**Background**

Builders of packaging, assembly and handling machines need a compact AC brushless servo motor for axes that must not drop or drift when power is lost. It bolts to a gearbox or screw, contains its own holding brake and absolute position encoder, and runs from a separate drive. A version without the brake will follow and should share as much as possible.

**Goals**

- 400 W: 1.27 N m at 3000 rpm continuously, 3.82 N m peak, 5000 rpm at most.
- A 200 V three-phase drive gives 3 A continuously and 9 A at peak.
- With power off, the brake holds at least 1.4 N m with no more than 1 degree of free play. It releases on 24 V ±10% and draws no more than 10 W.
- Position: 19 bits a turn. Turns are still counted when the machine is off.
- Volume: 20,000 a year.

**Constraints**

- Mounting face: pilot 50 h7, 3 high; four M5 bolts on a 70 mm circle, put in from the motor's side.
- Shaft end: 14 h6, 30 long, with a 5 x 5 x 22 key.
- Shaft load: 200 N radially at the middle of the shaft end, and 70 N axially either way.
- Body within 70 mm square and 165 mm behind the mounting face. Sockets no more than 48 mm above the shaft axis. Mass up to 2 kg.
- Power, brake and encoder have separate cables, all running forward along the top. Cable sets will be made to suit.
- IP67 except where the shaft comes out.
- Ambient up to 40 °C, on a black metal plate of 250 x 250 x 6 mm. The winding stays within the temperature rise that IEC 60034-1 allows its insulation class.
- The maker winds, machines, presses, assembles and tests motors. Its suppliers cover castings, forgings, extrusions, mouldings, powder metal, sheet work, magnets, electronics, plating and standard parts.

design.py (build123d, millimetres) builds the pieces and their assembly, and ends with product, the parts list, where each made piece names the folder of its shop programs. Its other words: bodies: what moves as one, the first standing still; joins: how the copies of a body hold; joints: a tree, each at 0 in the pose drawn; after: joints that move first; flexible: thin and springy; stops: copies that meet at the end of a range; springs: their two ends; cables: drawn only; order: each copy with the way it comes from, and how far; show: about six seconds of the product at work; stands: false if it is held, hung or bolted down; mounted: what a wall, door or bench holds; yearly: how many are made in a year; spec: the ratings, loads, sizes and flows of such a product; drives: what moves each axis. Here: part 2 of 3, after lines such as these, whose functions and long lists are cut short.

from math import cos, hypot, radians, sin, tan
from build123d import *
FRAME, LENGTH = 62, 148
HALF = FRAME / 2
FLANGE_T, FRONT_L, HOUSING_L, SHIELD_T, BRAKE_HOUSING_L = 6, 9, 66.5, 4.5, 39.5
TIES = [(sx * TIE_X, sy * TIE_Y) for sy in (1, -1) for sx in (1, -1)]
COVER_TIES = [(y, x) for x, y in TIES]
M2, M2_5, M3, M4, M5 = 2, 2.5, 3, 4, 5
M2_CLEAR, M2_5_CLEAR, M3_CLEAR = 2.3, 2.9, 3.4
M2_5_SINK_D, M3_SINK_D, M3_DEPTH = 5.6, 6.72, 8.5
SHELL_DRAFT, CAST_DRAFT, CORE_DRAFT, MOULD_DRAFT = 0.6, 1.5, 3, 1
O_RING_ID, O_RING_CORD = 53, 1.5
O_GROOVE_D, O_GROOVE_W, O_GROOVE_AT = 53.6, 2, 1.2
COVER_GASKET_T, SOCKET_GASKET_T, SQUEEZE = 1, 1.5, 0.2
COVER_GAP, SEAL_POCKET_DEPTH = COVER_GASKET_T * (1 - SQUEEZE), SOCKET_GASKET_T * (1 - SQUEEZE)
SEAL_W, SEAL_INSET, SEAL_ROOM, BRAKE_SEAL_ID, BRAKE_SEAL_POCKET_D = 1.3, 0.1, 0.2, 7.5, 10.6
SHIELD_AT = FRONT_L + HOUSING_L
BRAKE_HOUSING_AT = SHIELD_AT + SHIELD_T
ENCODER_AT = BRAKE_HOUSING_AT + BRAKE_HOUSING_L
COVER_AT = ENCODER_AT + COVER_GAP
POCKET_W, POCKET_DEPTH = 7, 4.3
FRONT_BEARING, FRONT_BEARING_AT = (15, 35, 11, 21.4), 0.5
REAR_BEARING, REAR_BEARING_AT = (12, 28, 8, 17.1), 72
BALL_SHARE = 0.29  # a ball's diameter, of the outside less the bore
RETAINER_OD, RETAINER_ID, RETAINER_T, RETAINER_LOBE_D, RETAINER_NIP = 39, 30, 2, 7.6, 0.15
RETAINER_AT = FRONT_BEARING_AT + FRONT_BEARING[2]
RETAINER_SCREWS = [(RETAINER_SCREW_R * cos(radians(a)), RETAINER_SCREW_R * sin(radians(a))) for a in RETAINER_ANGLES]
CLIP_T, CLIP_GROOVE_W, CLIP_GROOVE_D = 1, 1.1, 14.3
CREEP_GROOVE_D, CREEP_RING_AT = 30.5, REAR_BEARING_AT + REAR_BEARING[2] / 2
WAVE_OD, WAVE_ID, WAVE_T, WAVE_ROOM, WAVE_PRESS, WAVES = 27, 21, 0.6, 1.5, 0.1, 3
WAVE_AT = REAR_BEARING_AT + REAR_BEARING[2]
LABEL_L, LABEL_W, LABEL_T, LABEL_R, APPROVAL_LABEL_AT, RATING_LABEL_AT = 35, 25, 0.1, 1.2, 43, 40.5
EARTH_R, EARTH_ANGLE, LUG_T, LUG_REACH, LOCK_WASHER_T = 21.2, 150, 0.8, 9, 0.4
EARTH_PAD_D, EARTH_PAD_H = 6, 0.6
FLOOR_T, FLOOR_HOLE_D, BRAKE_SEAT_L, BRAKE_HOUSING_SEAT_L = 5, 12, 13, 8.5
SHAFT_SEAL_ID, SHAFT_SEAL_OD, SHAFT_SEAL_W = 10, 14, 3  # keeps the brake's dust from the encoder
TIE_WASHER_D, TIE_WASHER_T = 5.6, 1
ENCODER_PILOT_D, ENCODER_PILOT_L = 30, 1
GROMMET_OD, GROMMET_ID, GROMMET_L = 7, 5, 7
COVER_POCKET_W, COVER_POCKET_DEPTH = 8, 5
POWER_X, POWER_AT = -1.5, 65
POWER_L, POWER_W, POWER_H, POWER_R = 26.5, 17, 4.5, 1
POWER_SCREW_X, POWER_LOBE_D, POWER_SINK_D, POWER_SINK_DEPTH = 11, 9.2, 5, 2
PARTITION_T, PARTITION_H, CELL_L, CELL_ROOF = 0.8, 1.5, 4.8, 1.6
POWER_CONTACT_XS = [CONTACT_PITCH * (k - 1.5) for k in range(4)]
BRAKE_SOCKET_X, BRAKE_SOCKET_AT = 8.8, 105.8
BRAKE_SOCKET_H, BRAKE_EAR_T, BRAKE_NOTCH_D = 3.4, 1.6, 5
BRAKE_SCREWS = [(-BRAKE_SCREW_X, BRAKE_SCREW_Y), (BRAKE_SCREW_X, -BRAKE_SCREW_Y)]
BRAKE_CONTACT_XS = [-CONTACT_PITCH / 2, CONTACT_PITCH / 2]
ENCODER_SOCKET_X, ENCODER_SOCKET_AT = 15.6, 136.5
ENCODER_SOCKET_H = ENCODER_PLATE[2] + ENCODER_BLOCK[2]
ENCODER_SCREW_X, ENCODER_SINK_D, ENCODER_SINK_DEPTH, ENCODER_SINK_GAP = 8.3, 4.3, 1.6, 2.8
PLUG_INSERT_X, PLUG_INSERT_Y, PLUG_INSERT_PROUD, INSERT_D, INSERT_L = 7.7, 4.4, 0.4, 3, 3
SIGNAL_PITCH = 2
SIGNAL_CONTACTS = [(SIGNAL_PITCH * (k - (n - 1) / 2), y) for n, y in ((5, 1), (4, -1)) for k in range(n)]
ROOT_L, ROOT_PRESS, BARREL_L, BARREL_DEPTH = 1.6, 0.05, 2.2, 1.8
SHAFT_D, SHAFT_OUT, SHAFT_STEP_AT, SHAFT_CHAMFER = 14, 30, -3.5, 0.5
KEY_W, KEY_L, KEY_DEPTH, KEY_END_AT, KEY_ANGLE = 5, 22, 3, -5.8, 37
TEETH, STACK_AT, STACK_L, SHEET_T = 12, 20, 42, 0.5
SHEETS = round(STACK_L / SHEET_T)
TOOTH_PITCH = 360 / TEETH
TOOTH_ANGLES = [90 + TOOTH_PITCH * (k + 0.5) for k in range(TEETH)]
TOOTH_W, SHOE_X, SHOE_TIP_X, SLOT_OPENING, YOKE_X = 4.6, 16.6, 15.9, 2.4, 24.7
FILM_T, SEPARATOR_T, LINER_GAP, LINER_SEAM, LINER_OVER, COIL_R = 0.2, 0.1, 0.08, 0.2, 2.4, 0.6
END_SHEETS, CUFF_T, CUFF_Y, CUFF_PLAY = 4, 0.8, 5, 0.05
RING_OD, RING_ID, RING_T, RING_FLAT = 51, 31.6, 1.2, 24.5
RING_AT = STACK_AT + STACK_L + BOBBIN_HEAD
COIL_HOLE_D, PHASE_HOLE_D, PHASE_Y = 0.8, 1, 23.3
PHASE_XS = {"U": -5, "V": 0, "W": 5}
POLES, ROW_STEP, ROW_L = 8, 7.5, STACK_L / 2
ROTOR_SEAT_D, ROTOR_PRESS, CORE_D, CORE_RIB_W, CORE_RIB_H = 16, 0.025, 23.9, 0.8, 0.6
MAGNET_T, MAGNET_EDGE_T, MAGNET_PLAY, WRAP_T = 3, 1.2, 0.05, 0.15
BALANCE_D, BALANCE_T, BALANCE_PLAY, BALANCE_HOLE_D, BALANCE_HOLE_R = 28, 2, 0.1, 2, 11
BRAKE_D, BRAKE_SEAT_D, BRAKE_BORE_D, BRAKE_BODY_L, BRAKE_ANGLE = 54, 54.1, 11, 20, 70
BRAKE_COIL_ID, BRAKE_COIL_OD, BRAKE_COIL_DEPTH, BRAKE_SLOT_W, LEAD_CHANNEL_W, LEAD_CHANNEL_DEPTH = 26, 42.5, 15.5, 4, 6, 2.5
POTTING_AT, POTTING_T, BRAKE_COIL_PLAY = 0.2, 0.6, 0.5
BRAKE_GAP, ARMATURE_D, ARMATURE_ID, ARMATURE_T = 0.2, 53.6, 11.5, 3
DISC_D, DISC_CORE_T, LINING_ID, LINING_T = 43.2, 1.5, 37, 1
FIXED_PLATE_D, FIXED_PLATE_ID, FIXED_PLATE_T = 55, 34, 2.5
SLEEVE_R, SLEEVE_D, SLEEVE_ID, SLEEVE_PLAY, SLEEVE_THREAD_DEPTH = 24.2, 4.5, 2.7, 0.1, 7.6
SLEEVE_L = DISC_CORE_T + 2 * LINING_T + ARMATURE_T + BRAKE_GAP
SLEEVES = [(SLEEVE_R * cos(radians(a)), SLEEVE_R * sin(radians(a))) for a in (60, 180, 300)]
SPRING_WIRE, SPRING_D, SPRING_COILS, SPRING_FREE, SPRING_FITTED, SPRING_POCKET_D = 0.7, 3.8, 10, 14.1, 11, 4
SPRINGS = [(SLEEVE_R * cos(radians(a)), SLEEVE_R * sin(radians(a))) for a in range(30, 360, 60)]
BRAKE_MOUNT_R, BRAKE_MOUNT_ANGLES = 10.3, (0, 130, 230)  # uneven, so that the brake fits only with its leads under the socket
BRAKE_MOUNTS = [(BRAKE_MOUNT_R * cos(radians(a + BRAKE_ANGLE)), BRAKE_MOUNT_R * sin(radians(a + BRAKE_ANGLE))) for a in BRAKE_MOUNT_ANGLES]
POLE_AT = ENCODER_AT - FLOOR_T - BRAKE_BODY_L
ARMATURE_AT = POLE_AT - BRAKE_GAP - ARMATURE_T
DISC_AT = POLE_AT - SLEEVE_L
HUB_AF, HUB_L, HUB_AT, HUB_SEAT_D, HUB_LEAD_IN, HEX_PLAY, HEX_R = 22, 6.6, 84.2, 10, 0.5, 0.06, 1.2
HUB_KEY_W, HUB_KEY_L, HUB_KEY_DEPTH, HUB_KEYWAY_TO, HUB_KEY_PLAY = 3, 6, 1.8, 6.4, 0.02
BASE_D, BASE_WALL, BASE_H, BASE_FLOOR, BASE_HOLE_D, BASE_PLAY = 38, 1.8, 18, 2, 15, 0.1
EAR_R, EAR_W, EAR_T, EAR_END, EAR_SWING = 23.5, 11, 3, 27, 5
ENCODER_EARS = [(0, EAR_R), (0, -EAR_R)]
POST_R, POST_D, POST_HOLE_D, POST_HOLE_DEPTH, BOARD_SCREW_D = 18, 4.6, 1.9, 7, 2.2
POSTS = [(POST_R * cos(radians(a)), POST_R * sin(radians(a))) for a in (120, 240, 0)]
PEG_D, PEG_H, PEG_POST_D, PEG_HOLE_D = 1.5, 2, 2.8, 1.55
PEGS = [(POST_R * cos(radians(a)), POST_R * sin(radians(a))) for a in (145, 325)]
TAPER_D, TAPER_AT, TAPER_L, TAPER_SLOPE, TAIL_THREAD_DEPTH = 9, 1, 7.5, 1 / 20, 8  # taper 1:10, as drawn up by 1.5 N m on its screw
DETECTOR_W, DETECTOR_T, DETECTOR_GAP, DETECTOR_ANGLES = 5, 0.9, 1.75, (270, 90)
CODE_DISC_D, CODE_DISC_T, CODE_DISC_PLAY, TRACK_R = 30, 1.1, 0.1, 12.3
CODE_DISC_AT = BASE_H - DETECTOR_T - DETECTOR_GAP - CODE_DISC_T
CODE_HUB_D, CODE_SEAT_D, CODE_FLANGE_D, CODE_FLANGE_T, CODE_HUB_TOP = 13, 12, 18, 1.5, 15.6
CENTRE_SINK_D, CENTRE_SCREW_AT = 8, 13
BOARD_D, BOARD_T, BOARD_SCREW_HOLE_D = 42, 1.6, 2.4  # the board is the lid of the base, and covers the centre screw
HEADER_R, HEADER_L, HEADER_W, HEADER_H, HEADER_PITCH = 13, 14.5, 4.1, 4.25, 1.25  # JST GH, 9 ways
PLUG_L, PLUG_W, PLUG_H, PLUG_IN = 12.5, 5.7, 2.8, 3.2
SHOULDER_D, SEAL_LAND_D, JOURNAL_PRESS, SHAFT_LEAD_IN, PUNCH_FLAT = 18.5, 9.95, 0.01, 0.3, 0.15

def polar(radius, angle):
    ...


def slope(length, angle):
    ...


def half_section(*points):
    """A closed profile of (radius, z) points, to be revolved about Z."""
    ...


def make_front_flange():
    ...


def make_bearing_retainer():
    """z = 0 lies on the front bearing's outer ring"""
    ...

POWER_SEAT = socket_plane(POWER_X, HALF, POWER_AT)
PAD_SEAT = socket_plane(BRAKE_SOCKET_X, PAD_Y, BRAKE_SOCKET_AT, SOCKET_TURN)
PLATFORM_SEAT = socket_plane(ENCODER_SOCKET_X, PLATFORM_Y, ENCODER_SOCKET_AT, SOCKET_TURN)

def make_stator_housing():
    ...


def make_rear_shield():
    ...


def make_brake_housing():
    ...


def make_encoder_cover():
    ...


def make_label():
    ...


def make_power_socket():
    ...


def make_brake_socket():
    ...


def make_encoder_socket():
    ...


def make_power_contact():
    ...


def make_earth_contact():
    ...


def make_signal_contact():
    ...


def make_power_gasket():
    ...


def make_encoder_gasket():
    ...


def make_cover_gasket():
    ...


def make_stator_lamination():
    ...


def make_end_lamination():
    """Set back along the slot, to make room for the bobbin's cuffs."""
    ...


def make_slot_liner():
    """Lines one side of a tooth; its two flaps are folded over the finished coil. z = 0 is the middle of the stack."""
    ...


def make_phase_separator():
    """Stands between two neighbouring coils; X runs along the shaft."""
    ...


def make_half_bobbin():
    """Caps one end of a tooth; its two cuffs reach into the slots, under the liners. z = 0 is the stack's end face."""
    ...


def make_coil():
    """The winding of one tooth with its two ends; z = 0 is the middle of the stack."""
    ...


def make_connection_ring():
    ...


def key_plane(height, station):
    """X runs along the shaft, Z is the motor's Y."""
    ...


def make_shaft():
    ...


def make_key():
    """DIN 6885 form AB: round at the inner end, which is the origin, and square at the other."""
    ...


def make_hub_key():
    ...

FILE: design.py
def rotor_core_outline():
    with BuildSketch() as outline:
        Circle(CORE_D / 2)
        with PolarLocations(CORE_D / 2, POLES, start_angle=180 / POLES):
            Rectangle(2 * CORE_RIB_H, CORE_RIB_W)
    return outline.sketch


def make_rotor_core(stock=0):
    """Carries one row of magnets between its ribs"""
    with BuildPart() as core:
        extrude(rotor_core_outline(), ROW_L, dir=(0, 0, 1))
        revolve(eased_bore(ROTOR_SEAT_D - ROTOR_PRESS, ROW_L, stock), Axis.Z, mode=Mode.SUBTRACT)
    return core.part


def eased_bore(d, length, stock=0):
    """The section of a sintered bore; its lead-ins end in a flat, which spares the punches."""
    mouth = [(d / 2 + PUNCH_FLAT + SHAFT_LEAD_IN, 0), (d / 2 + PUNCH_FLAT, SHAFT_LEAD_IN), (d / 2 - stock, SHAFT_LEAD_IN)]
    return half_section((0, 0), *mouth, *[(r, length - z) for r, z in reversed(mouth)], (0, length))


def make_magnet():
    """Crowned, so that the field in the gap is nearly a sine"""
    inner, side = CORE_D / 2, CORE_RIB_W / 2 + MAGNET_PLAY
    foot, edge = (Vector((r * r - side * side) ** 0.5, -side).rotate(Axis.Z, 180 / POLES) for r in (inner, inner + MAGNET_EDGE_T))
    with BuildPart() as magnet:
        with BuildSketch():
            with BuildLine():
                ThreePointArc((foot.X, -foot.Y), (inner, 0), foot)
                Line(foot, edge)
                ThreePointArc(edge, (inner + MAGNET_T, 0), (edge.X, -edge.Y))
                Line((edge.X, -edge.Y), (foot.X, -foot.Y))
            make_face()
        extrude(amount=ROW_L, dir=(0, 0, 1))
    return magnet.part


def ring(outside, inside, height):
    with BuildPart() as part:
        with BuildSketch():
            Circle(outside / 2)
            Circle(inside / 2, mode=Mode.SUBTRACT)
        extrude(amount=height)
    return part.part


def make_magnet_wrap():
    return ring(CORE_D + 2 * (MAGNET_T + WRAP_T), CORE_D + 2 * MAGNET_T, STACK_L)


def make_balance_ring():
    """Its holes take the balancing putty"""
    with BuildPart() as balance:
        add(ring(BALANCE_D, ROTOR_SEAT_D + BALANCE_PLAY, BALANCE_T))
        with PolarLocations(BALANCE_HOLE_R, POLES):
            Hole(BALANCE_HOLE_D / 2)
    return balance.part


# Brake. Its frame: X toward the slot for the coil's leads.

def coil_pocket():
    with BuildSketch() as pocket:
        Circle(BRAKE_COIL_OD / 2)
        with Locations((BRAKE_D / 2, 0)):
            Rectangle(BRAKE_D - BRAKE_COIL_ID, BRAKE_SLOT_W)
        Circle(BRAKE_COIL_ID / 2, mode=Mode.SUBTRACT)
    return pocket.sketch


def magnet_body_outline():
    """The leads lie in the channel while the housing slides over the body."""
    with BuildSketch() as outline:
        Circle(BRAKE_D / 2)
        with Locations((BRAKE_D / 2, 0)):
            Rectangle(2 * LEAD_CHANNEL_DEPTH, LEAD_CHANNEL_W, mode=Mode.SUBTRACT)
    return outline.sketch


def magnet_body_blank():
    with BuildPart() as blank:
        extrude(magnet_body_outline(), BRAKE_BODY_L, dir=(0, 0, 1))
        Hole(BRAKE_BORE_D / 2)
        extrude(coil_pocket(), BRAKE_COIL_DEPTH, dir=(0, 0, 1), mode=Mode.SUBTRACT)
    return blank.part


def make_magnet_body():
    """z = 0 is the pole face."""
    with BuildPart() as body:
        add(magnet_body_blank())
        for places, d, depth in ((SPRINGS, SPRING_POCKET_D, SPRING_FITTED - BRAKE_GAP), (SLEEVES, M2_5, SLEEVE_THREAD_DEPTH)):
            with Locations(*places):
                Cylinder(d / 2, 2 * depth, mode=Mode.SUBTRACT)
        with Locations(*[(*polar(BRAKE_MOUNT_R, angle), BRAKE_BODY_L) for angle in BRAKE_MOUNT_ANGLES]):
            Hole(M3 / 2, M3_DEPTH)
    return body.part


def make_brake_coil():
    return ring(BRAKE_COIL_OD - BRAKE_COIL_PLAY, BRAKE_COIL_ID + BRAKE_COIL_PLAY, BRAKE_COIL_DEPTH - POTTING_AT - POTTING_T - FILM_T)


def make_coil_washer():
    """Keeps the brake coil off the floor of its pocket."""
    return ring(BRAKE_COIL_OD - BRAKE_COIL_PLAY, BRAKE_COIL_ID + BRAKE_COIL_PLAY, FILM_T)


def make_potting():
    """The resin also fills the gaps round the coil and the slot of its leads"""
    return ring(BRAKE_COIL_OD, BRAKE_COIL_ID, POTTING_T)


def make_brake_spring():
    return ring(SPRING_D, SPRING_D - 2 * SPRING_WIRE, SPRING_FITTED)


def make_armature():
    with BuildPart() as armature:
        with BuildSketch() as plate:
            Circle(ARMATURE_D / 2)
            with PolarLocations(SLEEVE_R + SLEEVE_D, 3, start_angle=60):
                SlotCenterToCenter(2 * SLEEVE_D, SLEEVE_D + SLEEVE_PLAY, mode=Mode.SUBTRACT)
            fillet([v for v in plate.vertices() if hypot(v.X, v.Y) > ARMATURE_D / 2 - 0.01 and abs(v.Y) > 0.01], ARMATURE_T / 2)
            Circle(ARMATURE_ID / 2, mode=Mode.SUBTRACT)
        extrude(amount=ARMATURE_T)
    return armature.part


def make_sleeve():
    return ring(SLEEVE_D, SLEEVE_ID, SLEEVE_L)


def make_fixed_plate():
    """z = 0 is the face away from the disc."""
    with BuildPart() as plate:
        add(ring(FIXED_PLATE_D, FIXED_PLATE_ID, FIXED_PLATE_T))
        with Locations(*[Plane((x, y, 0), z_dir=(0, 0, -1)) for x, y in SLEEVES]):
            CounterSinkHole(M2_5_CLEAR / 2, M2_5_SINK_D / 2, None, 90)
    return plate.part


def hexagon(across_flats, radius=0):
    with BuildSketch() as outline:
        RegularPolygon(across_flats / 2, 6, major_radius=False, rotation=30)
        if radius:
            fillet(outline.vertices(), radius)
    return outline.sketch


def make_disc_core(stock=0):
    with BuildPart() as core:
        with BuildSketch():
            Circle(DISC_D / 2)
            add(hexagon(HUB_AF + HEX_PLAY - 2 * stock), mode=Mode.SUBTRACT)
        extrude(amount=DISC_CORE_T)
    return core.part


def make_lining():
    return ring(DISC_D, LINING_ID, LINING_T)


def make_brake_hub(stock=0, flat_stock=0):
    with BuildPart() as hub:
        extrude(hexagon(HUB_AF + 2 * flat_stock, HEX_R + flat_stock), HUB_L - HUB_LEAD_IN, dir=(0, 0, 1))
        # a lead-in on all flats, wider than the disc can stray between the sleeves
        extrude(Plane.XY.offset(HUB_L - HUB_LEAD_IN) * hexagon(HUB_AF - 2 * PUNCH_FLAT, HEX_R - PUNCH_FLAT), HUB_LEAD_IN, dir=(0, 0, 1), taper=45)
        revolve(eased_bore(HUB_SEAT_D, HUB_L, stock), Axis.Z, mode=Mode.SUBTRACT)
        Box(HUB_KEY_W + HUB_KEY_PLAY, HUB_KEYWAY_TO, HUB_L, align=(Align.CENTER, Align.MIN, Align.MIN), mode=Mode.SUBTRACT)
    return hub.part


# Encoder

def make_encoder_base():
    with BuildPart() as base:
        with BuildSketch():
            Circle(BASE_D / 2)
        extrude(amount=BASE_H, taper=SHELL_DRAFT)
        with BuildSketch(Plane.XY.offset(BASE_H)):
            Circle(BASE_D / 2 - BASE_WALL)
        extrude(amount=BASE_FLOOR - BASE_H, taper=SHELL_DRAFT, mode=Mode.SUBTRACT)
        with BuildSketch():
            for places, d in ((POSTS, POST_D), (PEGS, PEG_POST_D)):
                with Locations(*places):
                    Circle(d / 2 + slope(BASE_H, SHELL_DRAFT))
        extrude(amount=BASE_H, taper=SHELL_DRAFT)
        # two pegs that locate the board
        with Locations(*[(x, y, BASE_H) for x, y in PEGS]):
            Cylinder(PEG_D / 2, PEG_H, align=(Align.CENTER, Align.CENTER, Align.MIN))
        chamfer(base.edges().group_by(Axis.Z)[-1], SHAFT_LEAD_IN)
        # two ears, slotted so that the encoder can be turned to the magnets
        with BuildSketch():
            RectangleRounded(EAR_W, 2 * EAR_END, 3)
            Circle(BASE_D / 2 - BASE_WALL / 2, mode=Mode.SUBTRACT)
            for angle in (90, 270):
                SlotArc(Edge.make_circle(EAR_R, start_angle=angle - EAR_SWING, end_angle=angle + EAR_SWING), M3_CLEAR, mode=Mode.SUBTRACT)
        extrude(amount=EAR_T)
        pilot, depth = (ENCODER_PILOT_D - BASE_PLAY) / 2, ENCODER_PILOT_L - 0.2
        revolve(half_section((pilot, 0), (pilot, 0.3 - depth), (pilot - 0.3, -depth), (pilot - 1.3, -depth), (pilot - 1.3, 0)), Axis.Z)
        Hole(BASE_HOLE_D / 2)
        with Locations(*[(x, y, BASE_H) for x, y in POSTS]):
            Hole(POST_HOLE_D / 2, POST_HOLE_DEPTH)
    return base.part


def code_hub_bore():
    """Taper, forcing thread and the screw's counterbore as (radius, height), from the mouth. An M5 screw pushes the hub off."""
    depth = TAPER_L + 0.5
    return [(TAPER_D / 2 + SHAFT_LEAD_IN, TAPER_AT), (TAPER_D / 2 - TAPER_SLOPE * SHAFT_LEAD_IN, TAPER_AT + SHAFT_LEAD_IN),
            (TAPER_D / 2 - TAPER_SLOPE * depth, TAPER_AT + depth), (M5 / 2, TAPER_AT + depth), (M5 / 2, CENTRE_SCREW_AT),
            (CENTRE_SINK_D / 2, CENTRE_SCREW_AT), (CENTRE_SINK_D / 2, CODE_HUB_TOP)]


def make_code_hub():
    hub, seat, flange, under = CODE_HUB_D / 2, CODE_SEAT_D / 2, CODE_FLANGE_D / 2, CODE_DISC_AT - CODE_FLANGE_T
    with BuildPart() as part:
        revolve(half_section(*code_hub_bore(), (seat - SHAFT_LEAD_IN, CODE_HUB_TOP), (seat, CODE_HUB_TOP - SHAFT_LEAD_IN), (seat, CODE_DISC_AT),
                             (flange, CODE_DISC_AT), (flange, under), (hub, under), (hub, TAPER_AT)), Axis.Z)
    return part.part


def make_code_disc():
    """The play in its bore lets its track be centred on the hub's taper."""
    return ring(CODE_DISC_D, CODE_SEAT_D + CODE_DISC_PLAY, CODE_DISC_T)


def make_encoder_board():
    with BuildPart() as board:
        with BuildSketch():
            Circle(BOARD_D / 2)
        extrude(amount=BOARD_T)
        for places, d in ((POSTS, BOARD_SCREW_HOLE_D), (PEGS, PEG_HOLE_D)):
            with Locations(*places):
                Hole(d / 2)
    return board.part


def make_detector():
    with BuildPart() as chip:
        Box(DETECTOR_W, DETECTOR_W, DETECTOR_T, align=(Align.CENTER, Align.CENTER, Align.MAX))
    return chip.part


def plug_body(grip=0):
    with BuildPart() as plug:
        with Locations((HEADER_W / 2 - PLUG_IN, 0, HEADER_H / 2)):
            Box(PLUG_W, PLUG_L + grip, PLUG_H, align=(Align.MIN, Align.CENTER, Align.CENTER))
            with Locations((0, PLUG_L / 4, PLUG_H / 2)):
                Box(PLUG_W, 1, 0.6, align=(Align.MIN, Align.CENTER, Align.CENTER))  # key
    return plug.part


def make_header():
    """Its mouth looks along +X."""
    with BuildPart() as header:
        Box(HEADER_W, HEADER_L, HEADER_H, align=(Align.CENTER, Align.CENTER, Align.MIN))
        add(plug_body(), mode=Mode.SUBTRACT)
    return header.part


def make_plug():
    return plug_body(grip=0.03)


# Standard parts

def socket_screw(d, length):
    """ISO 4762"""
    head, key = {M3: (5.5, 2.5), M4: (7, 3)}[d]
    with BuildPart() as screw:
        revolve(half_section((0, -length), (d / 2 - 0.35, -length), (d / 2, 0.35 - length), (d / 2, 0), (head / 2, 0), (head / 2, d - 0.3), (head / 2 - 0.25, d), (0, d)), Axis.Z)
        with BuildSketch(Plane.XY.offset(d)):
            RegularPolygon(key / 2, 6, major_radius=False)
        extrude(amount=-0.55 * d, mode=Mode.SUBTRACT)
    return screw.part


def pan_screw(d, length):
    """ISO 7045, and the pan-head screw for plastics"""
    head, height = {M2: (4, 1.6), BOARD_SCREW_D: (4.2, 1.8), M3: (5.6, 2.4)}[d]
    with BuildPart() as screw:
        revolve(half_section((0, -length), (0.38 * d, -length), (d / 2, 0.12 * d - length), (d / 2, 0), (head / 2, 0), (head / 2, height), (0, height)), Axis.Z)
        fillet(screw.edges().sort_by(Axis.Z)[-1], 0.55 * height)
        with BuildSketch(Plane.XY.offset(height)):
            Rectangle(0.55 * head, 0.12 * head)
            Rectangle(0.12 * head, 0.55 * head)
        extrude(amount=-0.6 * height, mode=Mode.SUBTRACT)
    return screw.part


def countersunk_screw(d, length):
    """ISO 10642"""
    head, key = {M2_5: (M2_5_SINK_D, 1.5), M3: (M3_SINK_D, 2)}[d]
    with BuildPart() as screw:
        revolve(half_section((0, -length), (d / 2 - 0.25, -length), (d / 2, 0.25 - length), (d / 2, (d - head) / 2), (head / 2, 0), (0, 0)), Axis.Z)
        with BuildSketch():
            RegularPolygon(key / 2, 6, major_radius=False)
        extrude(amount=-0.44 * d, mode=Mode.SUBTRACT)
    return screw.part


def bearing_inner(size):
    bore, outside, width, rim = size
    with BuildPart() as inner:
        add(ring(rim, bore, width))
        with Locations((0, 0, width / 2)):
            Torus((bore + outside) / 4, BALL_SHARE * (outside - bore) / 2 + 0.02, mode=Mode.SUBTRACT)  # raceway
    return inner.part


def bearing_outer(size):
    """The outer ring with its seals and its row of balls."""
    bore, outside, width, rim = size
    with BuildPart() as outer:
        add(ring(outside, rim + 0.5, width))
        chamfer(outer.edges().filter_by(GeomType.CIRCLE).group_by(SortBy.RADIUS)[-1], 0.3)
        with Locations((0, 0, width / 2)):
            Torus((bore + outside) / 4, BALL_SHARE * (outside - bore) / 2)
    return outer.part


def circlip(groove, back, lug):
    """DIN 471, as it sits in its groove."""
    with BuildPart() as clip:
        with BuildSketch():
            with Locations((0, -back / 4)):
                Circle(groove / 2 + 0.75 * back)
            with GridLocations(lug + 0.4, 0, 2, 1), Locations((0, (groove + lug) / 2 - 0.3)):
                Circle(lug / 2)
                Circle(lug / 4.2, mode=Mode.SUBTRACT)
            Circle(groove / 2, mode=Mode.SUBTRACT)
            Rectangle(1, groove, align=(Align.CENTER, Align.MIN), mode=Mode.SUBTRACT)
        extrude(amount=CLIP_T)
    return clip.part


def make_shaft_seal():
    """Its lip looks toward the brake, and is drawn at its free size."""
    case, lip = SHAFT_SEAL_OD / 2, SHAFT_SEAL_ID / 2 - 0.15
    with BuildPart() as seal:
        revolve(half_section((case, 0), (case, SHAFT_SEAL_W), (lip + 0.6, SHAFT_SEAL_W), (lip, 0.8), (lip + 0.5, 0.3), (lip + 1.1, SHAFT_SEAL_W - 0.8),
                             (case - 0.7, SHAFT_SEAL_W - 0.8), (case - 0.7, 0)), Axis.Z)
    return seal.part


def make_wave_washer():
    """Pressed from 2.6 high, and drawn a little into bearing and shield; its two nested turns are drawn as one"""
    rise, steps = (WAVE_ROOM - WAVE_T) / 2 + WAVE_PRESS, 8 * WAVES
    with BuildPart() as washer:
        for half in (0, 1):
            for k in range(half * steps // 2, (half + 1) * steps // 2 + 1):
                angle = 360 * k / steps
                with BuildSketch(Plane.XZ.rotated((0, 0, angle))):
                    with Locations(((WAVE_OD + WAVE_ID) / 4, WAVE_ROOM / 2 + rise * cos(radians(WAVES * angle)))):
                        Rectangle((WAVE_OD - WAVE_ID) / 2, WAVE_T)
            loft()
    return washer.part


def make_o_ring(bore):
    with BuildPart() as o_ring:
        Torus((bore + O_RING_CORD) / 2, O_RING_CORD / 2)
    return o_ring.part


def make_insert():
    with BuildPart() as insert:
        Cylinder(INSERT_D / 2, INSERT_L, align=(Align.CENTER, Align.CENTER, Align.MAX))
        Hole(M2 / 2)
    return insert.part


def make_grommet():
    return ring(GROMMET_OD, GROMMET_ID, GROMMET_L)


def make_earth_lug():
    with BuildPart() as lug:
        with BuildSketch():
            Circle(2.75)
            Rectangle(LUG_REACH, 2.4, align=(Align.MIN, Align.CENTER))
            Circle(1.6, mode=Mode.SUBTRACT)
        extrude(amount=LUG_T)
        with Locations((LUG_REACH - 2, 0, 1.3)):
            Cylinder(1.15, 4, rotation=(0, 90, 0))
    return lug.part


# Where the pieces stand
MOTOR = Plane((0, 0, HALF), x_dir=(-1, 0, 0), z_dir=(0, 1, 0)).location
ROTOR = MOTOR * Rot(0, 0, -KEY_ANGLE)
BRAKE = MOTOR * Rot(0, 0, BRAKE_ANGLE)
ENCODER = MOTOR * Pos(0, 0, ENCODER_AT)
POWER_SOCKET, BRAKE_SOCKET, ENCODER_SOCKET = (MOTOR * seat.location for seat in (POWER_SEAT, PAD_SEAT, PLATFORM_SEAT))
HEADER = ENCODER * Pos(-HEADER_R, 0, BASE_H + BOARD_T)
LUG = MOTOR * Rot(0, 0, EARTH_ANGLE) * Pos(EARTH_R, 0, SHIELD_AT - EARTH_PAD_H) * Rot(0, 0, -90) * Rot(180, 0, 0)
FORWARD = Rot(180, 0, 0)
WASHER_T, SPRING_WASHER_T = 0.5, 0.5
SEPARATOR_R = (SHOE_X + YOKE_X) / 2 / cos(radians(TOOTH_PITCH / 2))
O_RING_OFFSET = O_GROOVE_AT + O_GROOVE_W / 2
SOCKET_GASKET_AT, COVER_GASKET_AT = (SEAL_POCKET_DEPTH - SOCKET_GASKET_T) / 2, (COVER_GAP - COVER_GASKET_T) / 2

if __name__ == "__main__":
    lamination, bobbin, coil, magnet = make_stator_lamination(), make_half_bobbin(), make_coil(), make_magnet()
    end_lamination, liner, separator, detector = make_end_lamination(), make_slot_liner(), make_phase_separator(), make_detector()
    rotor_core, balance_ring, lining, sleeve = make_rotor_core(), make_balance_ring(), make_lining(), make_sleeve()
    spring, label, o_ring, insert = make_brake_spring(), make_label(), make_o_ring(O_RING_ID), make_insert()
    power_contact, signal_contact = make_power_contact(), make_signal_contact()
    flange_screw, tie_screw, cover_screw = socket_screw(M3, 10), socket_screw(M3, 50), pan_screw(M3, 30)
    plate_screw, brake_screw, retainer_screw = countersunk_screw(M2_5, 16), countersunk_screw(M3, 10), countersunk_screw(M2_5, 8)
    tie_washer = ring(TIE_WASHER_D, 3.1, TIE_WASHER_T)
    ear_screw, board_screw, washer, spring_washer = pan_screw(M3, 8), pan_screw(BOARD_SCREW_D, 6.5), ring(7, 3.2, WASHER_T), ring(4.4, 2.1, SPRING_WASHER_T)
    power_screw, pad_screw, platform_screw = pan_screw(M2, 5), pan_screw(M2, 5), pan_screw(M2, 8)
    teeth = [MOTOR * Rot(0, 0, angle) for angle in TOOTH_ANGLES]
    rows = [ROTOR * Pos(0, 0, STACK_AT + row * ROW_L) * Rot(0, 0, row * ROW_STEP) for row in (0, 1)]
    assembly = Compound(children=[
        MOTOR * Pos(0, 0, FRONT_L) * make_stator_housing(),  # Stator housing-1
        MOTOR * make_front_flange(),  # Front flange-1
        MOTOR * Pos(0, 0, SHIELD_AT) * make_rear_shield(),  # Rear shield-1
        MOTOR * Pos(0, 0, BRAKE_HOUSING_AT) * make_brake_housing(),  # Brake housing-1
        MOTOR * Pos(0, 0, COVER_AT) * make_encoder_cover(),  # Encoder cover-1
        ENCODER * Pos(0, 0, COVER_GASKET_AT) * make_cover_gasket(),  # Cover gasket-1
        *[MOTOR * Pos(0, 0, z) * o_ring for z in (FRONT_L + O_RING_OFFSET, SHIELD_AT - O_RING_OFFSET, BRAKE_HOUSING_AT + O_RING_OFFSET)],  # O-ring
        *[MOTOR * Pos(x, y, POCKET_DEPTH) * FORWARD * flange_screw for x, y in TIES],  # Flange screw
        *[ENCODER * Pos(x, y) * tie_washer for x, y in TIES],  # Tie washer
        *[ENCODER * Pos(x, y, TIE_WASHER_T) * tie_screw for x, y in TIES],  # Tie screw
        *[MOTOR * Pos(x, y, LENGTH - COVER_POCKET_DEPTH) * cover_screw for x, y in COVER_TIES],  # Cover screw
        *[MOTOR * Pos(side * HALF, 0, z) * Rot(0, side * 90, 0) * label for side, z in ((1, APPROVAL_LABEL_AT), (-1, RATING_LABEL_AT))],  # Label
        *[tooth * Pos(0, 0, STACK_AT + k * SHEET_T) * lamination for tooth in teeth for k in range(END_SHEETS, SHEETS - END_SHEETS)],  # Stator lamination
        *[tooth * Pos(0, 0, STACK_AT + k * SHEET_T) * end_lamination for tooth in teeth for k in (*range(END_SHEETS), *range(SHEETS - END_SHEETS, SHEETS))],  # End lamination
        *[tooth * Pos(0, 0, STACK_AT + STACK_L / 2) * side * liner for tooth in teeth for side in (Rot(), FORWARD)],  # Slot liner
        *[tooth * end * bobbin for tooth in teeth for end in (Pos(0, 0, STACK_AT) * FORWARD, Pos(0, 0, STACK_AT + STACK_L))],  # Half bobbin
        *[tooth * Pos(0, 0, STACK_AT + STACK_L / 2) * coil for tooth in teeth],  # Coil
        *[tooth * Rot(0, 0, TOOTH_PITCH / 2) * key_plane(-SEPARATOR_T / 2, STACK_AT + STACK_L / 2).location * Pos(0, SEPARATOR_R) * separator for tooth in teeth],  # Phase separator
        MOTOR * Pos(0, 0, RING_AT) * make_connection_ring(),  # Connection ring-1
        LUG * make_earth_lug(),  # Earth lug-1
        LUG * Pos(0, 0, LUG_T) * ring(6, 3.2, LOCK_WASHER_T),  # Lock washer-1
        LUG * Pos(0, 0, LUG_T + LOCK_WASHER_T) * pan_screw(M3, 6),  # Earth screw-1
        ROTOR * make_shaft(),  # Shaft-1
        ROTOR * key_plane(SHAFT_D / 2 - KEY_DEPTH, KEY_END_AT).location * make_key(),  # Key-1
        *[row * rotor_core for row in rows],  # Rotor core
        *[row * Rot(0, 0, 360 * k / POLES) * magnet for row in rows for k in range(POLES)],  # Magnet
        rows[0] * make_magnet_wrap(),  # Magnet wrap-1
        *[ROTOR * Pos(0, 0, z) * balance_ring for z in (STACK_AT - BALANCE_T, STACK_AT + STACK_L)],  # Balance ring
        MOTOR * Pos(0, 0, FRONT_BEARING_AT) * bearing_outer(FRONT_BEARING),  # Front bearing outer-1
        ROTOR * Pos(0, 0, FRONT_BEARING_AT) * bearing_inner(FRONT_BEARING),  # Front bearing inner-1
        MOTOR * Pos(0, 0, REAR_BEARING_AT) * bearing_outer(REAR_BEARING),  # Rear bearing outer-1
        ROTOR * Pos(0, 0, REAR_BEARING_AT) * bearing_inner(REAR_BEARING),  # Rear bearing inner-1
        MOTOR * Pos(0, 0, RETAINER_AT) * make_bearing_retainer(),  # Bearing retainer-1
        *[MOTOR * Pos(x, y, RETAINER_AT + RETAINER_T) * retainer_screw for x, y in RETAINER_SCREWS],  # Retainer screw
        MOTOR * Pos(0, 0, CREEP_RING_AT) * make_o_ring(REAR_BEARING[1]),  # Bearing O-ring-1
        ROTOR * Pos(0, 0, FRONT_BEARING_AT - CLIP_T) * circlip(CLIP_GROOVE_D, 2.2, 3.6),  # Bearing circlip-1
        MOTOR * Pos(0, 0, WAVE_AT) * make_wave_washer(),  # Wave washer-1
        ROTOR * key_plane(HUB_SEAT_D / 2 - HUB_KEY_DEPTH, HUB_AT + HUB_L / 2).location * make_hub_key(),  # Hub key-1
        ROTOR * Pos(0, 0, HUB_AT) * make_brake_hub(),  # Brake hub-1
        ROTOR * Pos(0, 0, DISC_AT + LINING_T) * make_disc_core(),  # Disc core-1
        *[ROTOR * Pos(0, 0, z) * lining for z in (DISC_AT, ARMATURE_AT - LINING_T)],  # Lining
        BRAKE * Pos(0, 0, POLE_AT) * make_magnet_body(),  # Magnet body-1
        BRAKE * Pos(0, 0, POLE_AT + BRAKE_COIL_DEPTH - FILM_T) * make_coil_washer(),  # Coil washer-1
        BRAKE * Pos(0, 0, POLE_AT + POTTING_AT + POTTING_T) * make_brake_coil(),  # Brake coil-1
        BRAKE * Pos(0, 0, POLE_AT + POTTING_AT) * make_potting(),  # Potting-1
        *[BRAKE * Pos(x, y, POLE_AT - BRAKE_GAP) * spring for x, y in SPRINGS],  # Brake spring
        BRAKE * Pos(0, 0, ARMATURE_AT) * make_armature(),  # Armature-1
        *[BRAKE * Pos(x, y, DISC_AT) * sleeve for x, y in SLEEVES],  # Sleeve
        BRAKE * Pos(0, 0, DISC_AT - FIXED_PLATE_T) * make_fixed_plate(),  # Fixed plate-1

        *[BRAKE * Pos(x, y, DISC_AT - FIXED_PLATE_T) * FORWARD * plate_screw for x, y in SLEEVES],  # Plate screw
        *[ENCODER * Pos(x, y, -ENCODER_PILOT_L) * brake_screw for x, y in BRAKE_MOUNTS],  # Brake screw
        ENCODER * Pos(0, 0, -FLOOR_T) * make_shaft_seal(),  # Shaft seal-1
        ENCODER * make_encoder_base(),  # Encoder base-1
        *[ENCODER * Pos(x, y, EAR_T) * washer for x, y in ENCODER_EARS],  # Ear washer
        *[ENCODER * Pos(x, y, EAR_T + WASHER_T) * ear_screw for x, y in ENCODER_EARS],  # Ear screw
        ROTOR * Pos(0, 0, ENCODER_AT) * make_code_hub(),  # Code hub-1
        ROTOR * Pos(0, 0, ENCODER_AT + CODE_DISC_AT) * make_code_disc(),  # Code disc-1
        ROTOR * Pos(0, 0, ENCODER_AT + CENTRE_SCREW_AT) * socket_screw(M4, 10),  # Centre screw-1
        ENCODER * Pos(0, 0, BASE_H) * make_encoder_board(),  # Encoder board-1
        *[ENCODER * Rot(0, 0, angle) * Pos(TRACK_R, 0, BASE_H) * detector for angle in DETECTOR_ANGLES],  # Detector
        HEADER * make_header(),  # Header-1
        HEADER * make_plug(),  # Plug-1
        *[ENCODER * Pos(x, y, BASE_H + BOARD_T) * board_screw for x, y in POSTS],  # Board screw
        POWER_SOCKET * Pos(0, 0, SOCKET_GASKET_AT) * make_power_gasket(),  # Power gasket-1
        POWER_SOCKET * make_power_socket(),  # Power socket-1
        *[POWER_SOCKET * Pos(x, 0, CELL_ROOF) * power_contact for x in POWER_CONTACT_XS[:3]],  # Power contact
        POWER_SOCKET * Pos(POWER_CONTACT_XS[3], 0, CELL_ROOF) * make_earth_contact(),  # Earth contact-1
        *[POWER_SOCKET * Pos(side * POWER_SCREW_X, 0, POWER_H - POWER_SINK_DEPTH) * power_screw for side in (1, -1)],  # Power socket screw
        BRAKE_SOCKET * Pos(0, 0, SEAL_POCKET_DEPTH / 2) * make_o_ring(BRAKE_SEAL_ID),  # Brake socket O-ring-1
        BRAKE_SOCKET * Pos(0, 0, -GROMMET_L) * make_grommet(),  # Grommet-1
        BRAKE_SOCKET * make_brake_socket(),  # Brake socket-1
        *[BRAKE_SOCKET * Pos(x, 0, SEAL_POCKET_DEPTH) * power_contact for x in BRAKE_CONTACT_XS],  # Power contact
        *[BRAKE_SOCKET * Pos(x, y, BRAKE_EAR_T) * spring_washer for x, y in BRAKE_SCREWS],  # Spring washer
        *[BRAKE_SOCKET * Pos(x, y, BRAKE_EAR_T + SPRING_WASHER_T) * pad_screw for x, y in BRAKE_SCREWS],  # Brake socket screw
        *[ENCODER_SOCKET * Pos(side * ENCODER_SCREW_X, 0) * insert for side in (1, -1)],  # Platform insert
        ENCODER_SOCKET * Pos(0, 0, SOCKET_GASKET_AT) * make_encoder_gasket(),  # Encoder gasket-1
        ENCODER_SOCKET * make_encoder_socket(),  # Encoder socket-1
        *[ENCODER_SOCKET * Pos(x, y, SEAL_POCKET_DEPTH) * signal_contact for x, y in SIGNAL_CONTACTS],  # Signal contact
        *[ENCODER_SOCKET * Pos(sx * PLUG_INSERT_X, sy * PLUG_INSERT_Y, ENCODER_SOCKET_H + PLUG_INSERT_PROUD) * insert for sx in (1, -1) for sy in (1, -1)],  # Plug insert
        *[ENCODER_SOCKET * Pos(side * ENCODER_SCREW_X, 0, ENCODER_SOCKET_H - ENCODER_SINK_DEPTH) * platform_screw for side in (1, -1)],  # Encoder socket screw
    ])


def point(place, x=0, y=0, z=0):
    return [round(v, 3) for v in (place * Pos(x, y, z)).position]


def heading(place, x, y, z):
    return [round(b - a, 3) for a, b in zip(point(place), point(place, x, y, z))]


def lead(d, colour, *stations):
    """A wire through (place, point, direction) stations."""
    return {"d": d, "finish": f"{colour} plastic", "through": [["stator", point(place, *at), heading(place, *way)] for place, at, way in stations]}


def crimp(socket, shoulder, x, y=0, lean=0):
    """Where a wire leaves a contact's barrel."""
    return socket, (x, y, shoulder - BARREL_L), (0, lean, -1)


def signal_lead(colour, x, y):
    """Down the neck, across behind the closed board, and into the plug."""
    lane, rear, middle = x / (SIGNAL_PITCH / 2) * HEADER_PITCH, HEADER_W / 2 - PLUG_IN + PLUG_W, HEADER_H / 2
    return lead(SIGNAL_WIRE, colour, crimp(ENCODER_SOCKET, SEAL_POCKET_DEPTH, x, y), (ENCODER_SOCKET, (0.8 * x, 0.6 * y + 1.2, -8), (0, 0.35, -1)),
                (MOTOR, (ENCODER_SOCKET_X - 2 - 0.8 * x, 13, ENCODER_SOCKET_AT + 6), (-0.15, -1, 0.15)),
                (HEADER, (HEADER_R + 1, lane, middle + 1), (-1, 0, 0)), (HEADER, (rear, lane, middle), (-1, 0, 0)))


def with_washer(screw, washer, way, travel=10):
    """A screw that takes its washer with it."""
    return {"group": screw, "steps": [put(screw), put(washer, way, travel)]}


def copies(name, count, first=1):
    return [f"{name}-{k}" for k in range(first, first + count)]


def put(names, way=None, travel=30, **more):
    step = {"put": [names] if isinstance(names, str) else names, **more}
    return {**step, "from": way, "travel": travel} if way else step


def made(folder, material, finish, **more):
    return {"folder": folder, "material": material, "finish": finish, **more}


FRONT, REAR, TOP, BELOW = [0, -1, 0], [0, 1, 0], [0, 0, 1], [0, 0, -1]
KEY_WAY = heading(ROTOR, 0, 1, 0)
PAINT, MOULDED = "#1b1b1d paint", "#202022 plastic"
FULL_SHEETS = SHEETS - 2 * END_SHEETS
STACKS = [[*copies("End lamination", END_SHEETS, 1 + 2 * tooth * END_SHEETS), *copies("Stator lamination", FULL_SHEETS, 1 + tooth * FULL_SHEETS),
           *copies("End lamination", END_SHEETS, 1 + (2 * tooth + 1) * END_SHEETS)] for tooth in range(TEETH)]
BOBBINS = [copies("Half bobbin", 2, 1 + 2 * tooth) for tooth in range(TEETH)]
LINERS = [copies("Slot liner", 2, 1 + 2 * tooth) for tooth in range(TEETH)]
COILS, SEPARATORS, MAGNETS = copies("Coil", TEETH), copies("Phase separator", TEETH), copies("Magnet", 2 * POLES)
LOCKED = [("Flange screw", 4, "Stator housing-1"), ("Tie screw", 4, "Stator housing-1"), ("Power socket screw", 2, "Stator housing-1"),
          ("Cover screw", 4, "Brake housing-1"), ("Ear screw", 2, "Brake housing-1"), ("Plate screw", 3, "Magnet body-1"),
          ("Brake screw", 3, "Magnet body-1"), ("Centre screw", 1, "Shaft-1"), ("Retainer screw", 3, "Front flange-1")]
POWER_PINS, BRAKE_PINS = [*copies("Power contact", 3), "Earth contact-1"], copies("Power contact", 2, 4)
SIGNAL_PINS, DETECTORS = copies("Signal contact", len(SIGNAL_CONTACTS)), copies("Detector", len(DETECTOR_ANGLES))
PHASE_WIRE, BRAKE_WIRE, SIGNAL_WIRE = 1.1, 0.9, 0.8
SIGNAL_COLOURS = ("red", "black", "blue", "white", "yellow", "green", "orange", "brown", "grey")  # the header's pins 1 to 9
RUN, INDEX = 1080, 90

product = {
    "name": "AC servo motor, 400 W, 60 mm frame, with brake and absolute encoder",
    "yearly": 20000,
    "pieces": {
        "Front flange": made("front_flange", "aluminium A380", "aluminium", inside=PAINT),
        "Stator housing": made("stator_housing", "aluminium 6063-T6", PAINT),
        "Rear shield": made("rear_shield", "aluminium A380", PAINT),
        "Brake housing": made("brake_housing", "aluminium A380", PAINT),
        "Encoder cover": made("encoder_cover", "PBT-GF30", MOULDED),
        "Label": made("label", "PET", "white plastic"),
        "Cover gasket": made("cover_gasket", "rubber NBR", "black rubber"),
        "Power gasket": made("power_gasket", "rubber NBR", "black rubber"),
        "Encoder gasket": made("encoder_gasket", "rubber NBR", "black rubber"),
        "Stator lamination": made("stator_lamination", "electrical steel M400-50A", "steel"),
        "End lamination": made("end_lamination", "electrical steel M400-50A", "steel"),
        "Half bobbin": made("half_bobbin", "PBT-GF30 V0", "#e8e2cf plastic"),
        "Phase separator": made("phase_separator", "PET", "#f1efe6 plastic"),
        "Connection ring": made("connection_ring", "FR4", "green plastic"),
        "Shaft": made("shaft", "steel C45", "steel"),
        "Rotor core": made("rotor_core", "sintered steel", "steel"),
        "Balance ring": made("balance_ring", "aluminium 5052-H32", "aluminium"),
        "Bearing retainer": made("bearing_retainer", "steel DC01", "zinc steel"),
        "Brake hub": made("brake_hub", "sintered steel", "blackened steel"),
        "Disc core": made("disc_core", "stainless steel 304", "stainless steel"),
        "Lining": made("lining", "bakelite", "#5b4a38 plastic"),
        "Magnet body": made("magnet_body", "sintered steel", "blackened steel"),
        "Coil washer": made("coil_washer", "PET", "#f1efe6 plastic"),
        "Armature": made("armature", "steel DC01", "nickel"),
        "Fixed plate": made("fixed_plate", "steel DC01", "nickel"),
        "Sleeve": made("sleeve", "stainless steel 304", "stainless steel"),
        "Brake spring": made("brake_spring", "spring steel", "steel"),
        "Encoder base": made("encoder_base", "PPS-GF40", MOULDED),
        "Code hub": made("code_hub", "stainless steel 303", "stainless steel"),
        "Encoder board": made("encoder_board", "FR4", "green plastic"),
        "Power socket": made("power_socket", "PBT-GF30 V0", MOULDED),
        "Brake socket": made("brake_socket", "PBT-GF30 V0", MOULDED),
        "Encoder socket": made("encoder_socket", "PBT-GF30 V0", MOULDED),
        "Power contact": made("power_contact", "brass C260", "gold"),
        "Earth contact": made("earth_contact", "brass C260", "gold"),
        "Signal contact": made("signal_contact", "brass C260", "gold"),
        "Coil": {"bought": "enamelled copper wire 0.5, grade 2, class F, 62 turns", "material": "copper", "finish": "copper", "grams": 11.5},
        "Slot liner": {"bought": "slot insulation, polyester film 0.2, class B, notched and creased, with two flaps", "material": "PET", "finish": "#f1efe6 plastic", "grams": 0.27},
        "Magnet": {"bought": "neodymium arc magnet N48SH 9.2 x 3 x 21", "finish": "nickel", "grams": 3.6},
        "Magnet wrap": {"bought": "glass fibre banding tape 0.15, resin impregnated", "finish": "#d9cf9a plastic", "grams": 1.1},
        "Brake coil": {"bought": "self-bonding copper wire 0.22, 1820 turns, 24 V 6.5 W", "material": "copper", "finish": "copper", "grams": 66},
        "Potting": {"bought": "epoxy potting resin", "finish": "black plastic", "grams": 1.2},
        "Code disc": {"bought": "reflective glass code disc 30 x 12 x 1.1, 19 bit absolute", "material": "glass", "finish": "clear", "grams": 1.6},
        "Detector": {"bought": "reflective optical encoder chip 5 V with its LED, 19 bit with turn counter, QFN32 5 x 5", "finish": "black plastic", "grams": 0.1},
        "Header": {"bought": "JST GH header SM09B-GHS-TB, 9 ways, 1 A", "finish": "#efe9d8 plastic", "grams": 0.3},
        "Plug": {"bought": "JST GH plug GHR-09V-S, 9 ways, 1 A", "finish": "white plastic", "grams": 0.2},
        "Grommet": {"bought": "silicone tube 7 x 5, cut 7 long", "material": "silicone", "finish": "black rubber", "grams": 0.2},
        "Earth lug": {"bought": "ring terminal M3 for 0.5 mm2", "material": "copper", "finish": "tin", "grams": 0.4},
        "Lock washer": {"bought": "serrated lock washer DIN 6798 A for M3", "material": "spring steel", "finish": "zinc steel", "grams": 0.05},
        "Front bearing outer": {"bought": "BEARING 6202"},  # both bearings are sealed on both sides, greased for life, and of clearance C3 for their m5 journals
        "Front bearing inner": {"bought": "BEARING 6202"},
        "Rear bearing outer": {"bought": "BEARING 6001"},
        "Rear bearing inner": {"bought": "BEARING 6001"},
        "Bearing circlip": {"bought": "circlip DIN 471 15 x 1", "material": "spring steel", "finish": "blackened steel", "grams": 0.7, "flexible": True},
        "Wave washer": {"bought": "bearing preload wave washer 27 x 21, two nested turns of 0.3, 2.6 high, 110 N at 1.5", "material": "spring steel", "finish": "blackened steel", "grams": 1.1, "flexible": True},
        "Shaft seal": {"bought": "shaft sealing ring G 10 x 14 x 3, greased lip", "material": "rubber NBR", "finish": "black rubber", "grams": 0.5},
        "Key": {"bought": "parallel key DIN 6885 AB 5 x 5 x 22", "material": "steel C45", "finish": "steel", "grams": 4.2},
        "Hub key": {"bought": "parallel key DIN 6885 A 3 x 3 x 6", "material": "steel C45", "finish": "steel", "grams": 0.4},
        "O-ring": {"bought": "ORING 53x1.5", "material": "rubber NBR"},
        "Bearing O-ring": {"bought": "ORING 28x1.5", "material": "rubber NBR"},
        "Brake socket O-ring": {"bought": "ORING 7.5x1.5", "material": "rubber NBR"},
        "Flange screw": {"bought": "ISO4762 M3x10", "finish": "blackened steel"},
        "Tie screw": {"bought": "ISO4762 M3x50", "finish": "blackened steel"},
        "Tie washer": {"bought": "spring washer DIN 7980 for M3", "material": "spring steel", "finish": "blackened steel", "grams": 0.1},
        "Retainer screw": {"bought": "ISO10642 M2.5x8"},
        "Cover screw": {"bought": "ISO7045 M3x30", "finish": "blackened steel"},
        "Earth screw": {"bought": "ISO7045 M3x6"},
        "Plate screw": {"bought": "ISO10642 M2.5x16"},
        "Brake screw": {"bought": "ISO10642 M3x10"},
        "Ear screw": {"bought": "ISO7045 M3x8"},
        "Ear washer": {"bought": "ISO7089 M3"},
        "Centre screw": {"bought": "ISO4762 M4x10"},
        "Board screw": {"bought": "TAPPING 2.2x6.5"},
        "Power socket screw": {"bought": "ISO7045 M2x5", "finish": "nickel"},
        "Brake socket screw": {"bought": "ISO7045 M2x5", "finish": "nickel"},
        "Spring washer": {"bought": "spring washer DIN 127 for M2", "material": "spring steel", "finish": "nickel", "grams": 0.04},
        "Encoder socket screw": {"bought": "ISO7045 M2x8", "finish": "blackened steel"},
        "Platform insert": {"bought": "INSERT M2x3"},
        "Plug insert": {"bought": "INSERT M2x3", "finish": "blackened steel"},
    },
    "bodies": {
        "stator": ["Stator housing-1"],
        "rotor": ["Shaft-1", "Key-1", *copies("Rotor core", 2), *MAGNETS, "Magnet wrap-1", *copies("Balance ring", 2),
                  "Front bearing inner-1", "Rear bearing inner-1", "Bearing circlip-1", "Hub key-1", "Brake hub-1",
                  "Disc core-1", *copies("Lining", 2), "Code hub-1", "Code disc-1", "Centre screw-1"],
        "armature": ["Armature-1"],
    },
    "joins": [
        *[[a, b, "weld"] for stack in STACKS for a, b in zip(stack, stack[1:])],  # one laser seam along each stack
        # the warm housing is shrunk over the varnished ring of teeth, 0.08 tight, and that grip on all sheets carries the torque
        *[[sheet, "Stator housing-1", "glue"] for stack in STACKS for sheet in (stack[0], stack[-1])],
        *[[bobbin, sheet, "glue"] for pair, stack in zip(BOBBINS, STACKS) for bobbin, sheet in zip(pair, (stack[0], stack[-1]))],  # impregnating varnish
        *[[coil, name, "glue"] for coil, pair, liners in zip(COILS, BOBBINS, LINERS) for name in (*pair, *liners)],
        *[[separator, liners[0], "glue"] for separator, liners in zip(SEPARATORS, LINERS)],
        *[[coil, "Connection ring-1", "solder"] for coil in COILS],
        *[[name, "Shaft-1", "press"] for name in (*copies("Rotor core", 2), "Front bearing inner-1", "Rear bearing inner-1", "Key-1", "Hub key-1", "Brake hub-1")],
        *[[balance, core, "glue"] for balance, core in zip(copies("Balance ring", 2), copies("Rotor core", 2))],  # bonded with the magnets
        *[[magnet, f"Rotor core-{1 + k // POLES}", "glue"] for k, magnet in enumerate(MAGNETS)],
        *[[magnet, "Magnet wrap-1", "glue"] for magnet in MAGNETS],
        ["Bearing circlip-1", "Shaft-1", "snap"], ["Shaft seal-1", "Brake housing-1", "press"],
        *[[name, "Disc core-1", "glue"] for name in copies("Lining", 2)],
        *[[a, b, "glue"] for a in ("Coil washer-1", "Potting-1") for b in ("Magnet body-1", "Brake coil-1")],
        ["Code disc-1", "Code hub-1", "glue"],
        *[[name, "Encoder board-1", "solder"] for name in (*DETECTORS, "Header-1")],
        ["Plug-1", "Header-1", "press"],  # it is held by its own latch, which isn't drawn
        *[[pin, socket, "press"] for socket, pins in (("Power socket-1", POWER_PINS), ("Brake socket-1", BRAKE_PINS), ("Encoder socket-1", SIGNAL_PINS)) for pin in pins],
        # the inserts are knurled and melted in
        *[[name, "Encoder socket-1", "press"] for name in copies("Plug insert", 4)],
        *[[name, "Encoder cover-1", "press"] for name in copies("Platform insert", 2)],
        *[[name, thread, "glue"] for screw, count, thread in LOCKED for name in copies(screw, count)],  # removable thread locker
        *[[screw, thread, "glue"] for screw, thread in zip(copies("Encoder socket screw", 2), copies("Platform insert", 2))],
        ["Grommet-1", "Brake housing-1", "press"],
        *[[name, "Stator housing-1", "glue"] for name in copies("Label", 2)],
    ],
    "joints": [
        {"name": "shaft", "type": "hinge", "on": "stator", "moves": "rotor", "at": point(MOTOR), "axis": FRONT, "after": {"brake": BRAKE_GAP}},
        {"name": "brake", "type": "slide", "on": "stator", "moves": "armature", "at": point(MOTOR, z=ARMATURE_AT), "axis": REAR, "range": [0, BRAKE_GAP]},
    ],
    "stops": [
        {"joint": "brake", "at": 0, "between": ["Armature-1", "Lining-2"]},
        {"joint": "brake", "at": BRAKE_GAP, "between": ["Armature-1", "Magnet body-1"]},
    ],
    "springs": [{"copy": f"Brake spring-{k}", "from": ["stator", point(BRAKE, x, y, POLE_AT - BRAKE_GAP + SPRING_FITTED)], "to": ["armature", point(BRAKE, x, y, POLE_AT - BRAKE_GAP)]}
                for k, (x, y) in enumerate(SPRINGS, 1)],
    # Shaft: with hot magnets the winding (2.3 ohms a phase) gives 1.36 N m at 2.6 A and 3.86 N m at 7.8 A, and 160 V at 5000 rpm.
    # Its heat leaves through housing and flange: at 1.27 N m, on a black plate of 250 x 250 x 6, the winding rises about 80 K, of the 85 that class B allows under 600 W.
    # Brake: 153 N of springs hold 2.1 N m on two faces at a mean radius of 20 (1.6 N m on the poorest lining), with 0.8 degrees of backlash.
    # At 21.6 V and 100 C the coil pulls 245 N across the new gap of 0.2 and 170 N across a worn one of 0.3; it opens up to 0.32 (cold, at 24 V: 0.48).
    "drives": [{"joint": "shaft", "by": ["Coil-1", "Magnet-1"], "rated": 1.27, "peak": 3.82, "speed": 30000, "brake": True}],
    # Rails, all from the machine's cabinet, which holds the servo drive with its fuses, overload trip and torque-off, and the brake's relay:
    #   three phases, 200 V, 2.6 A (7.8 A peak): power socket -> three AWG 22 leads -> connection ring -> 4 coils a phase, in star
    #   protective earth: power socket -> lead -> lug, on a bare seat with a screw of its own in the rear shield -> bare joint faces -> the other housings
    #   24 V, 0.27 A: brake socket -> two leads -> brake coil; without it the springs close the brake
    #   5 V, 0.15 A, and 3.6 V from the cell in the cable: encoder socket -> nine leads (supply, cell, clock pair, data pair, shield)
    #   -> plug and header -> encoder board -> two detectors in one chain, memory and line transceiver
    # The leads are cut 20 longer than drawn, so that contacts and plug go in with socket and cover lifted
    "cables": [
        *[lead(PHASE_WIRE, colour, crimp(POWER_SOCKET, CELL_ROOF, x, lean=0.25), (MOTOR, ((POWER_X - x + pad) / 2, 27.4, POWER_AT + 1.9), (0.3 * (pad + x - POWER_X), -1, 1.5)),
               (MOTOR, (pad, PHASE_Y, RING_AT + RING_T + PHASE_WIRE / 2), (0, -1, -0.1)))
          for colour, x, pad in zip(("red", "white", "black"), POWER_CONTACT_XS[2::-1], PHASE_XS.values())],
        lead(PHASE_WIRE, "green", crimp(POWER_SOCKET, CELL_ROOF, POWER_CONTACT_XS[3]), (MOTOR, (-6.8, 26, 67.2), (-0.3, -0.5, 0.8)),
             (MOTOR, (-8.8, 23, 70.5), (-0.5, -0.6, 0.65)), (LUG, (LUG_REACH, 0, 1.3), (-1, 0, 0))),
        *[lead(BRAKE_WIRE, "yellow", crimp(BRAKE_SOCKET, SEAL_POCKET_DEPTH, x), (BRAKE, (BRAKE_COIL_OD / 2 - BRAKE_COIL_PLAY, 0.6 * x, BRAKE_SOCKET_AT), (-1, 0, 0))) for x in BRAKE_CONTACT_XS],
        *[signal_lead(colour, x, y) for colour, (x, y) in zip(SIGNAL_COLOURS, sorted(SIGNAL_CONTACTS))],
    ],
    "order": [
        *[{"group": f"tooth {k}", "steps": [put(stack[0]), *[put(sheet, REAR, 5) for sheet in stack[1:]],
                                            put(pair[0], FRONT, 10), put(pair[1], REAR, 10),
                                            *[put(liner, heading(MOTOR, *polar(side, angle + 90), 0), 10) for liner, side in zip(liners, (1, -1))],
                                            put(coil, in_place="wound")]}
          for k, (angle, stack, liners, pair, coil) in enumerate(zip(TOOTH_ANGLES, STACKS, LINERS, BOBBINS, COILS), 1)],
        {"group": "stator core", "steps": [put("@tooth 1"), *[put(f"@tooth {k}", REAR, 60) for k in range(2, TEETH + 1)],
                                           put(SEPARATORS, REAR, 60), put("Connection ring-1", REAR, 10)]},
        with_washer("Earth screw-1", "Lock washer-1", REAR),
        *[with_washer(f"Ear screw-{k}", f"Ear washer-{k}", FRONT) for k in (1, 2)],
        *[with_washer(f"Brake socket screw-{k}", f"Spring washer-{k}", BELOW) for k in (1, 2)],
        *[with_washer(screw, washer, FRONT, 55) for screw, washer in zip(copies("Tie screw", 4), copies("Tie washer", 4))],
        # the press's fixture holds each core by its ribs
        {"group": "rotor", "steps": [
            put("Shaft-1"), put("Balance ring-1", REAR, 115), put("Rotor core-1", REAR, 115), put("Rotor core-2", REAR, 95),
            *[put(name, heading(ROTOR, *polar(1, 360 * k / POLES + k // POLES * ROW_STEP), 0), 10) for k, name in enumerate(MAGNETS)],
            put("Balance ring-2", REAR, 75), put("Magnet wrap-1", in_place="wound"),
            put("Bearing retainer-1", FRONT, 50), put(["Front bearing inner-1", "Front bearing outer-1"], FRONT, 45), put("Bearing circlip-1", FRONT, 35),
            put(["Rear bearing inner-1", "Rear bearing outer-1"], REAR, 60),
            put("Front flange-1", FRONT, 50), put(copies("Retainer screw", 3), REAR, 125), put("O-ring-1", REAR, 125)]},
        {"group": "shield", "steps": [
            put("Rear shield-1"), put("O-ring-2", FRONT, 10), put("O-ring-3", REAR, 10), put("Wave washer-1", FRONT, 15), put("Bearing O-ring-1", FRONT, 15),
            put("Earth lug-1", FRONT, 10), put("@Earth screw-1", FRONT, 15)]},
        {"group": "disc", "steps": [put("Disc core-1"), put("Lining-1", FRONT, 10), put("Lining-2", REAR, 10)]},
        {"group": "brake case", "steps": [put("Brake housing-1"), put("Shaft seal-1", FRONT, 45)]},
        # The sleeves are graded to the measured disc and armature, for a gap of 0.2 +-0.02, and the disc is clamped on a centring arbor.
        # The coil's leads are threaded through the pad first, and drawn out as the housing slides on.
        {"group": "brake", "steps": [
            put("Magnet body-1"), put("Coil washer-1", FRONT, 20), put("Brake coil-1", FRONT, 20), put("Potting-1", in_place="poured"),
            put(copies("Brake spring", 6), FRONT, 15),
            put("Armature-1", FRONT, 15), put(copies("Sleeve", 3), FRONT, 15), put("@disc", FRONT, 15), put("Fixed plate-1", FRONT, 15),
            put(copies("Plate screw", 3), FRONT, 20), put("@brake case", REAR, 45), put(copies("Brake screw", 3), REAR, 15)]},
        # the hub turns on a master taper under a camera, and the disc's track is centred to 0.01 before its glue is cured
        {"group": "code wheel", "steps": [put("Code hub-1"), put("Code disc-1", REAR, 10)]},
        {"group": "reader", "steps": [put("Encoder board-1"), put(DETECTORS, FRONT, 10), put("Header-1", REAR, 10)]},
        {"group": "power socket", "steps": [put("Power socket-1"), put(POWER_PINS, BELOW, 12)]},
        {"group": "brake socket", "steps": [put("Brake socket-1"), put(BRAKE_PINS, BELOW, 12)]},
        {"group": "encoder socket", "steps": [put("Encoder socket-1"), put(copies("Plug insert", 4), TOP, 10), put(SIGNAL_PINS, BELOW, 12)]},
        {"group": "cover", "steps": [
            put("Encoder cover-1"), put(copies("Platform insert", 2), TOP, 10), put("Encoder gasket-1", TOP, 10),
            put("@encoder socket", TOP, 15), put(copies("Encoder socket screw", 2), TOP, 15)]},
        # A mandrel keyed in the teeth's gaps clocks the stator, and the warm housing comes down to its shoulder.
        # The shield goes on before the rotor: its earth lead is passed through the slot in plain view, and it stays on when the rotor is drawn.
        put("Stator housing-1"), put("@stator core", REAR, 65), put("@shield", REAR, 10), put("@rotor", FRONT, 130), put(copies("Flange screw", 4), FRONT, 20),
        put("Hub key-1", KEY_WAY, 10), put("Brake hub-1", REAR, 50),
        # the brake goes on with 24 V on its leads, so that the disc is free, while the shaft is turned until the hexagon drops in
        put("@brake", REAR, 55), *[put(name, REAR, 55) for name in copies("@Tie screw", 4)],
        put("Encoder base-1", REAR, 20), *[put(name, REAR, 25) for name in copies("@Ear screw", 2)],
        put("@code wheel", REAR, 20), put("Centre screw-1", REAR, 20), put("@reader", REAR, 15), put(copies("Board screw", 3), REAR, 15),
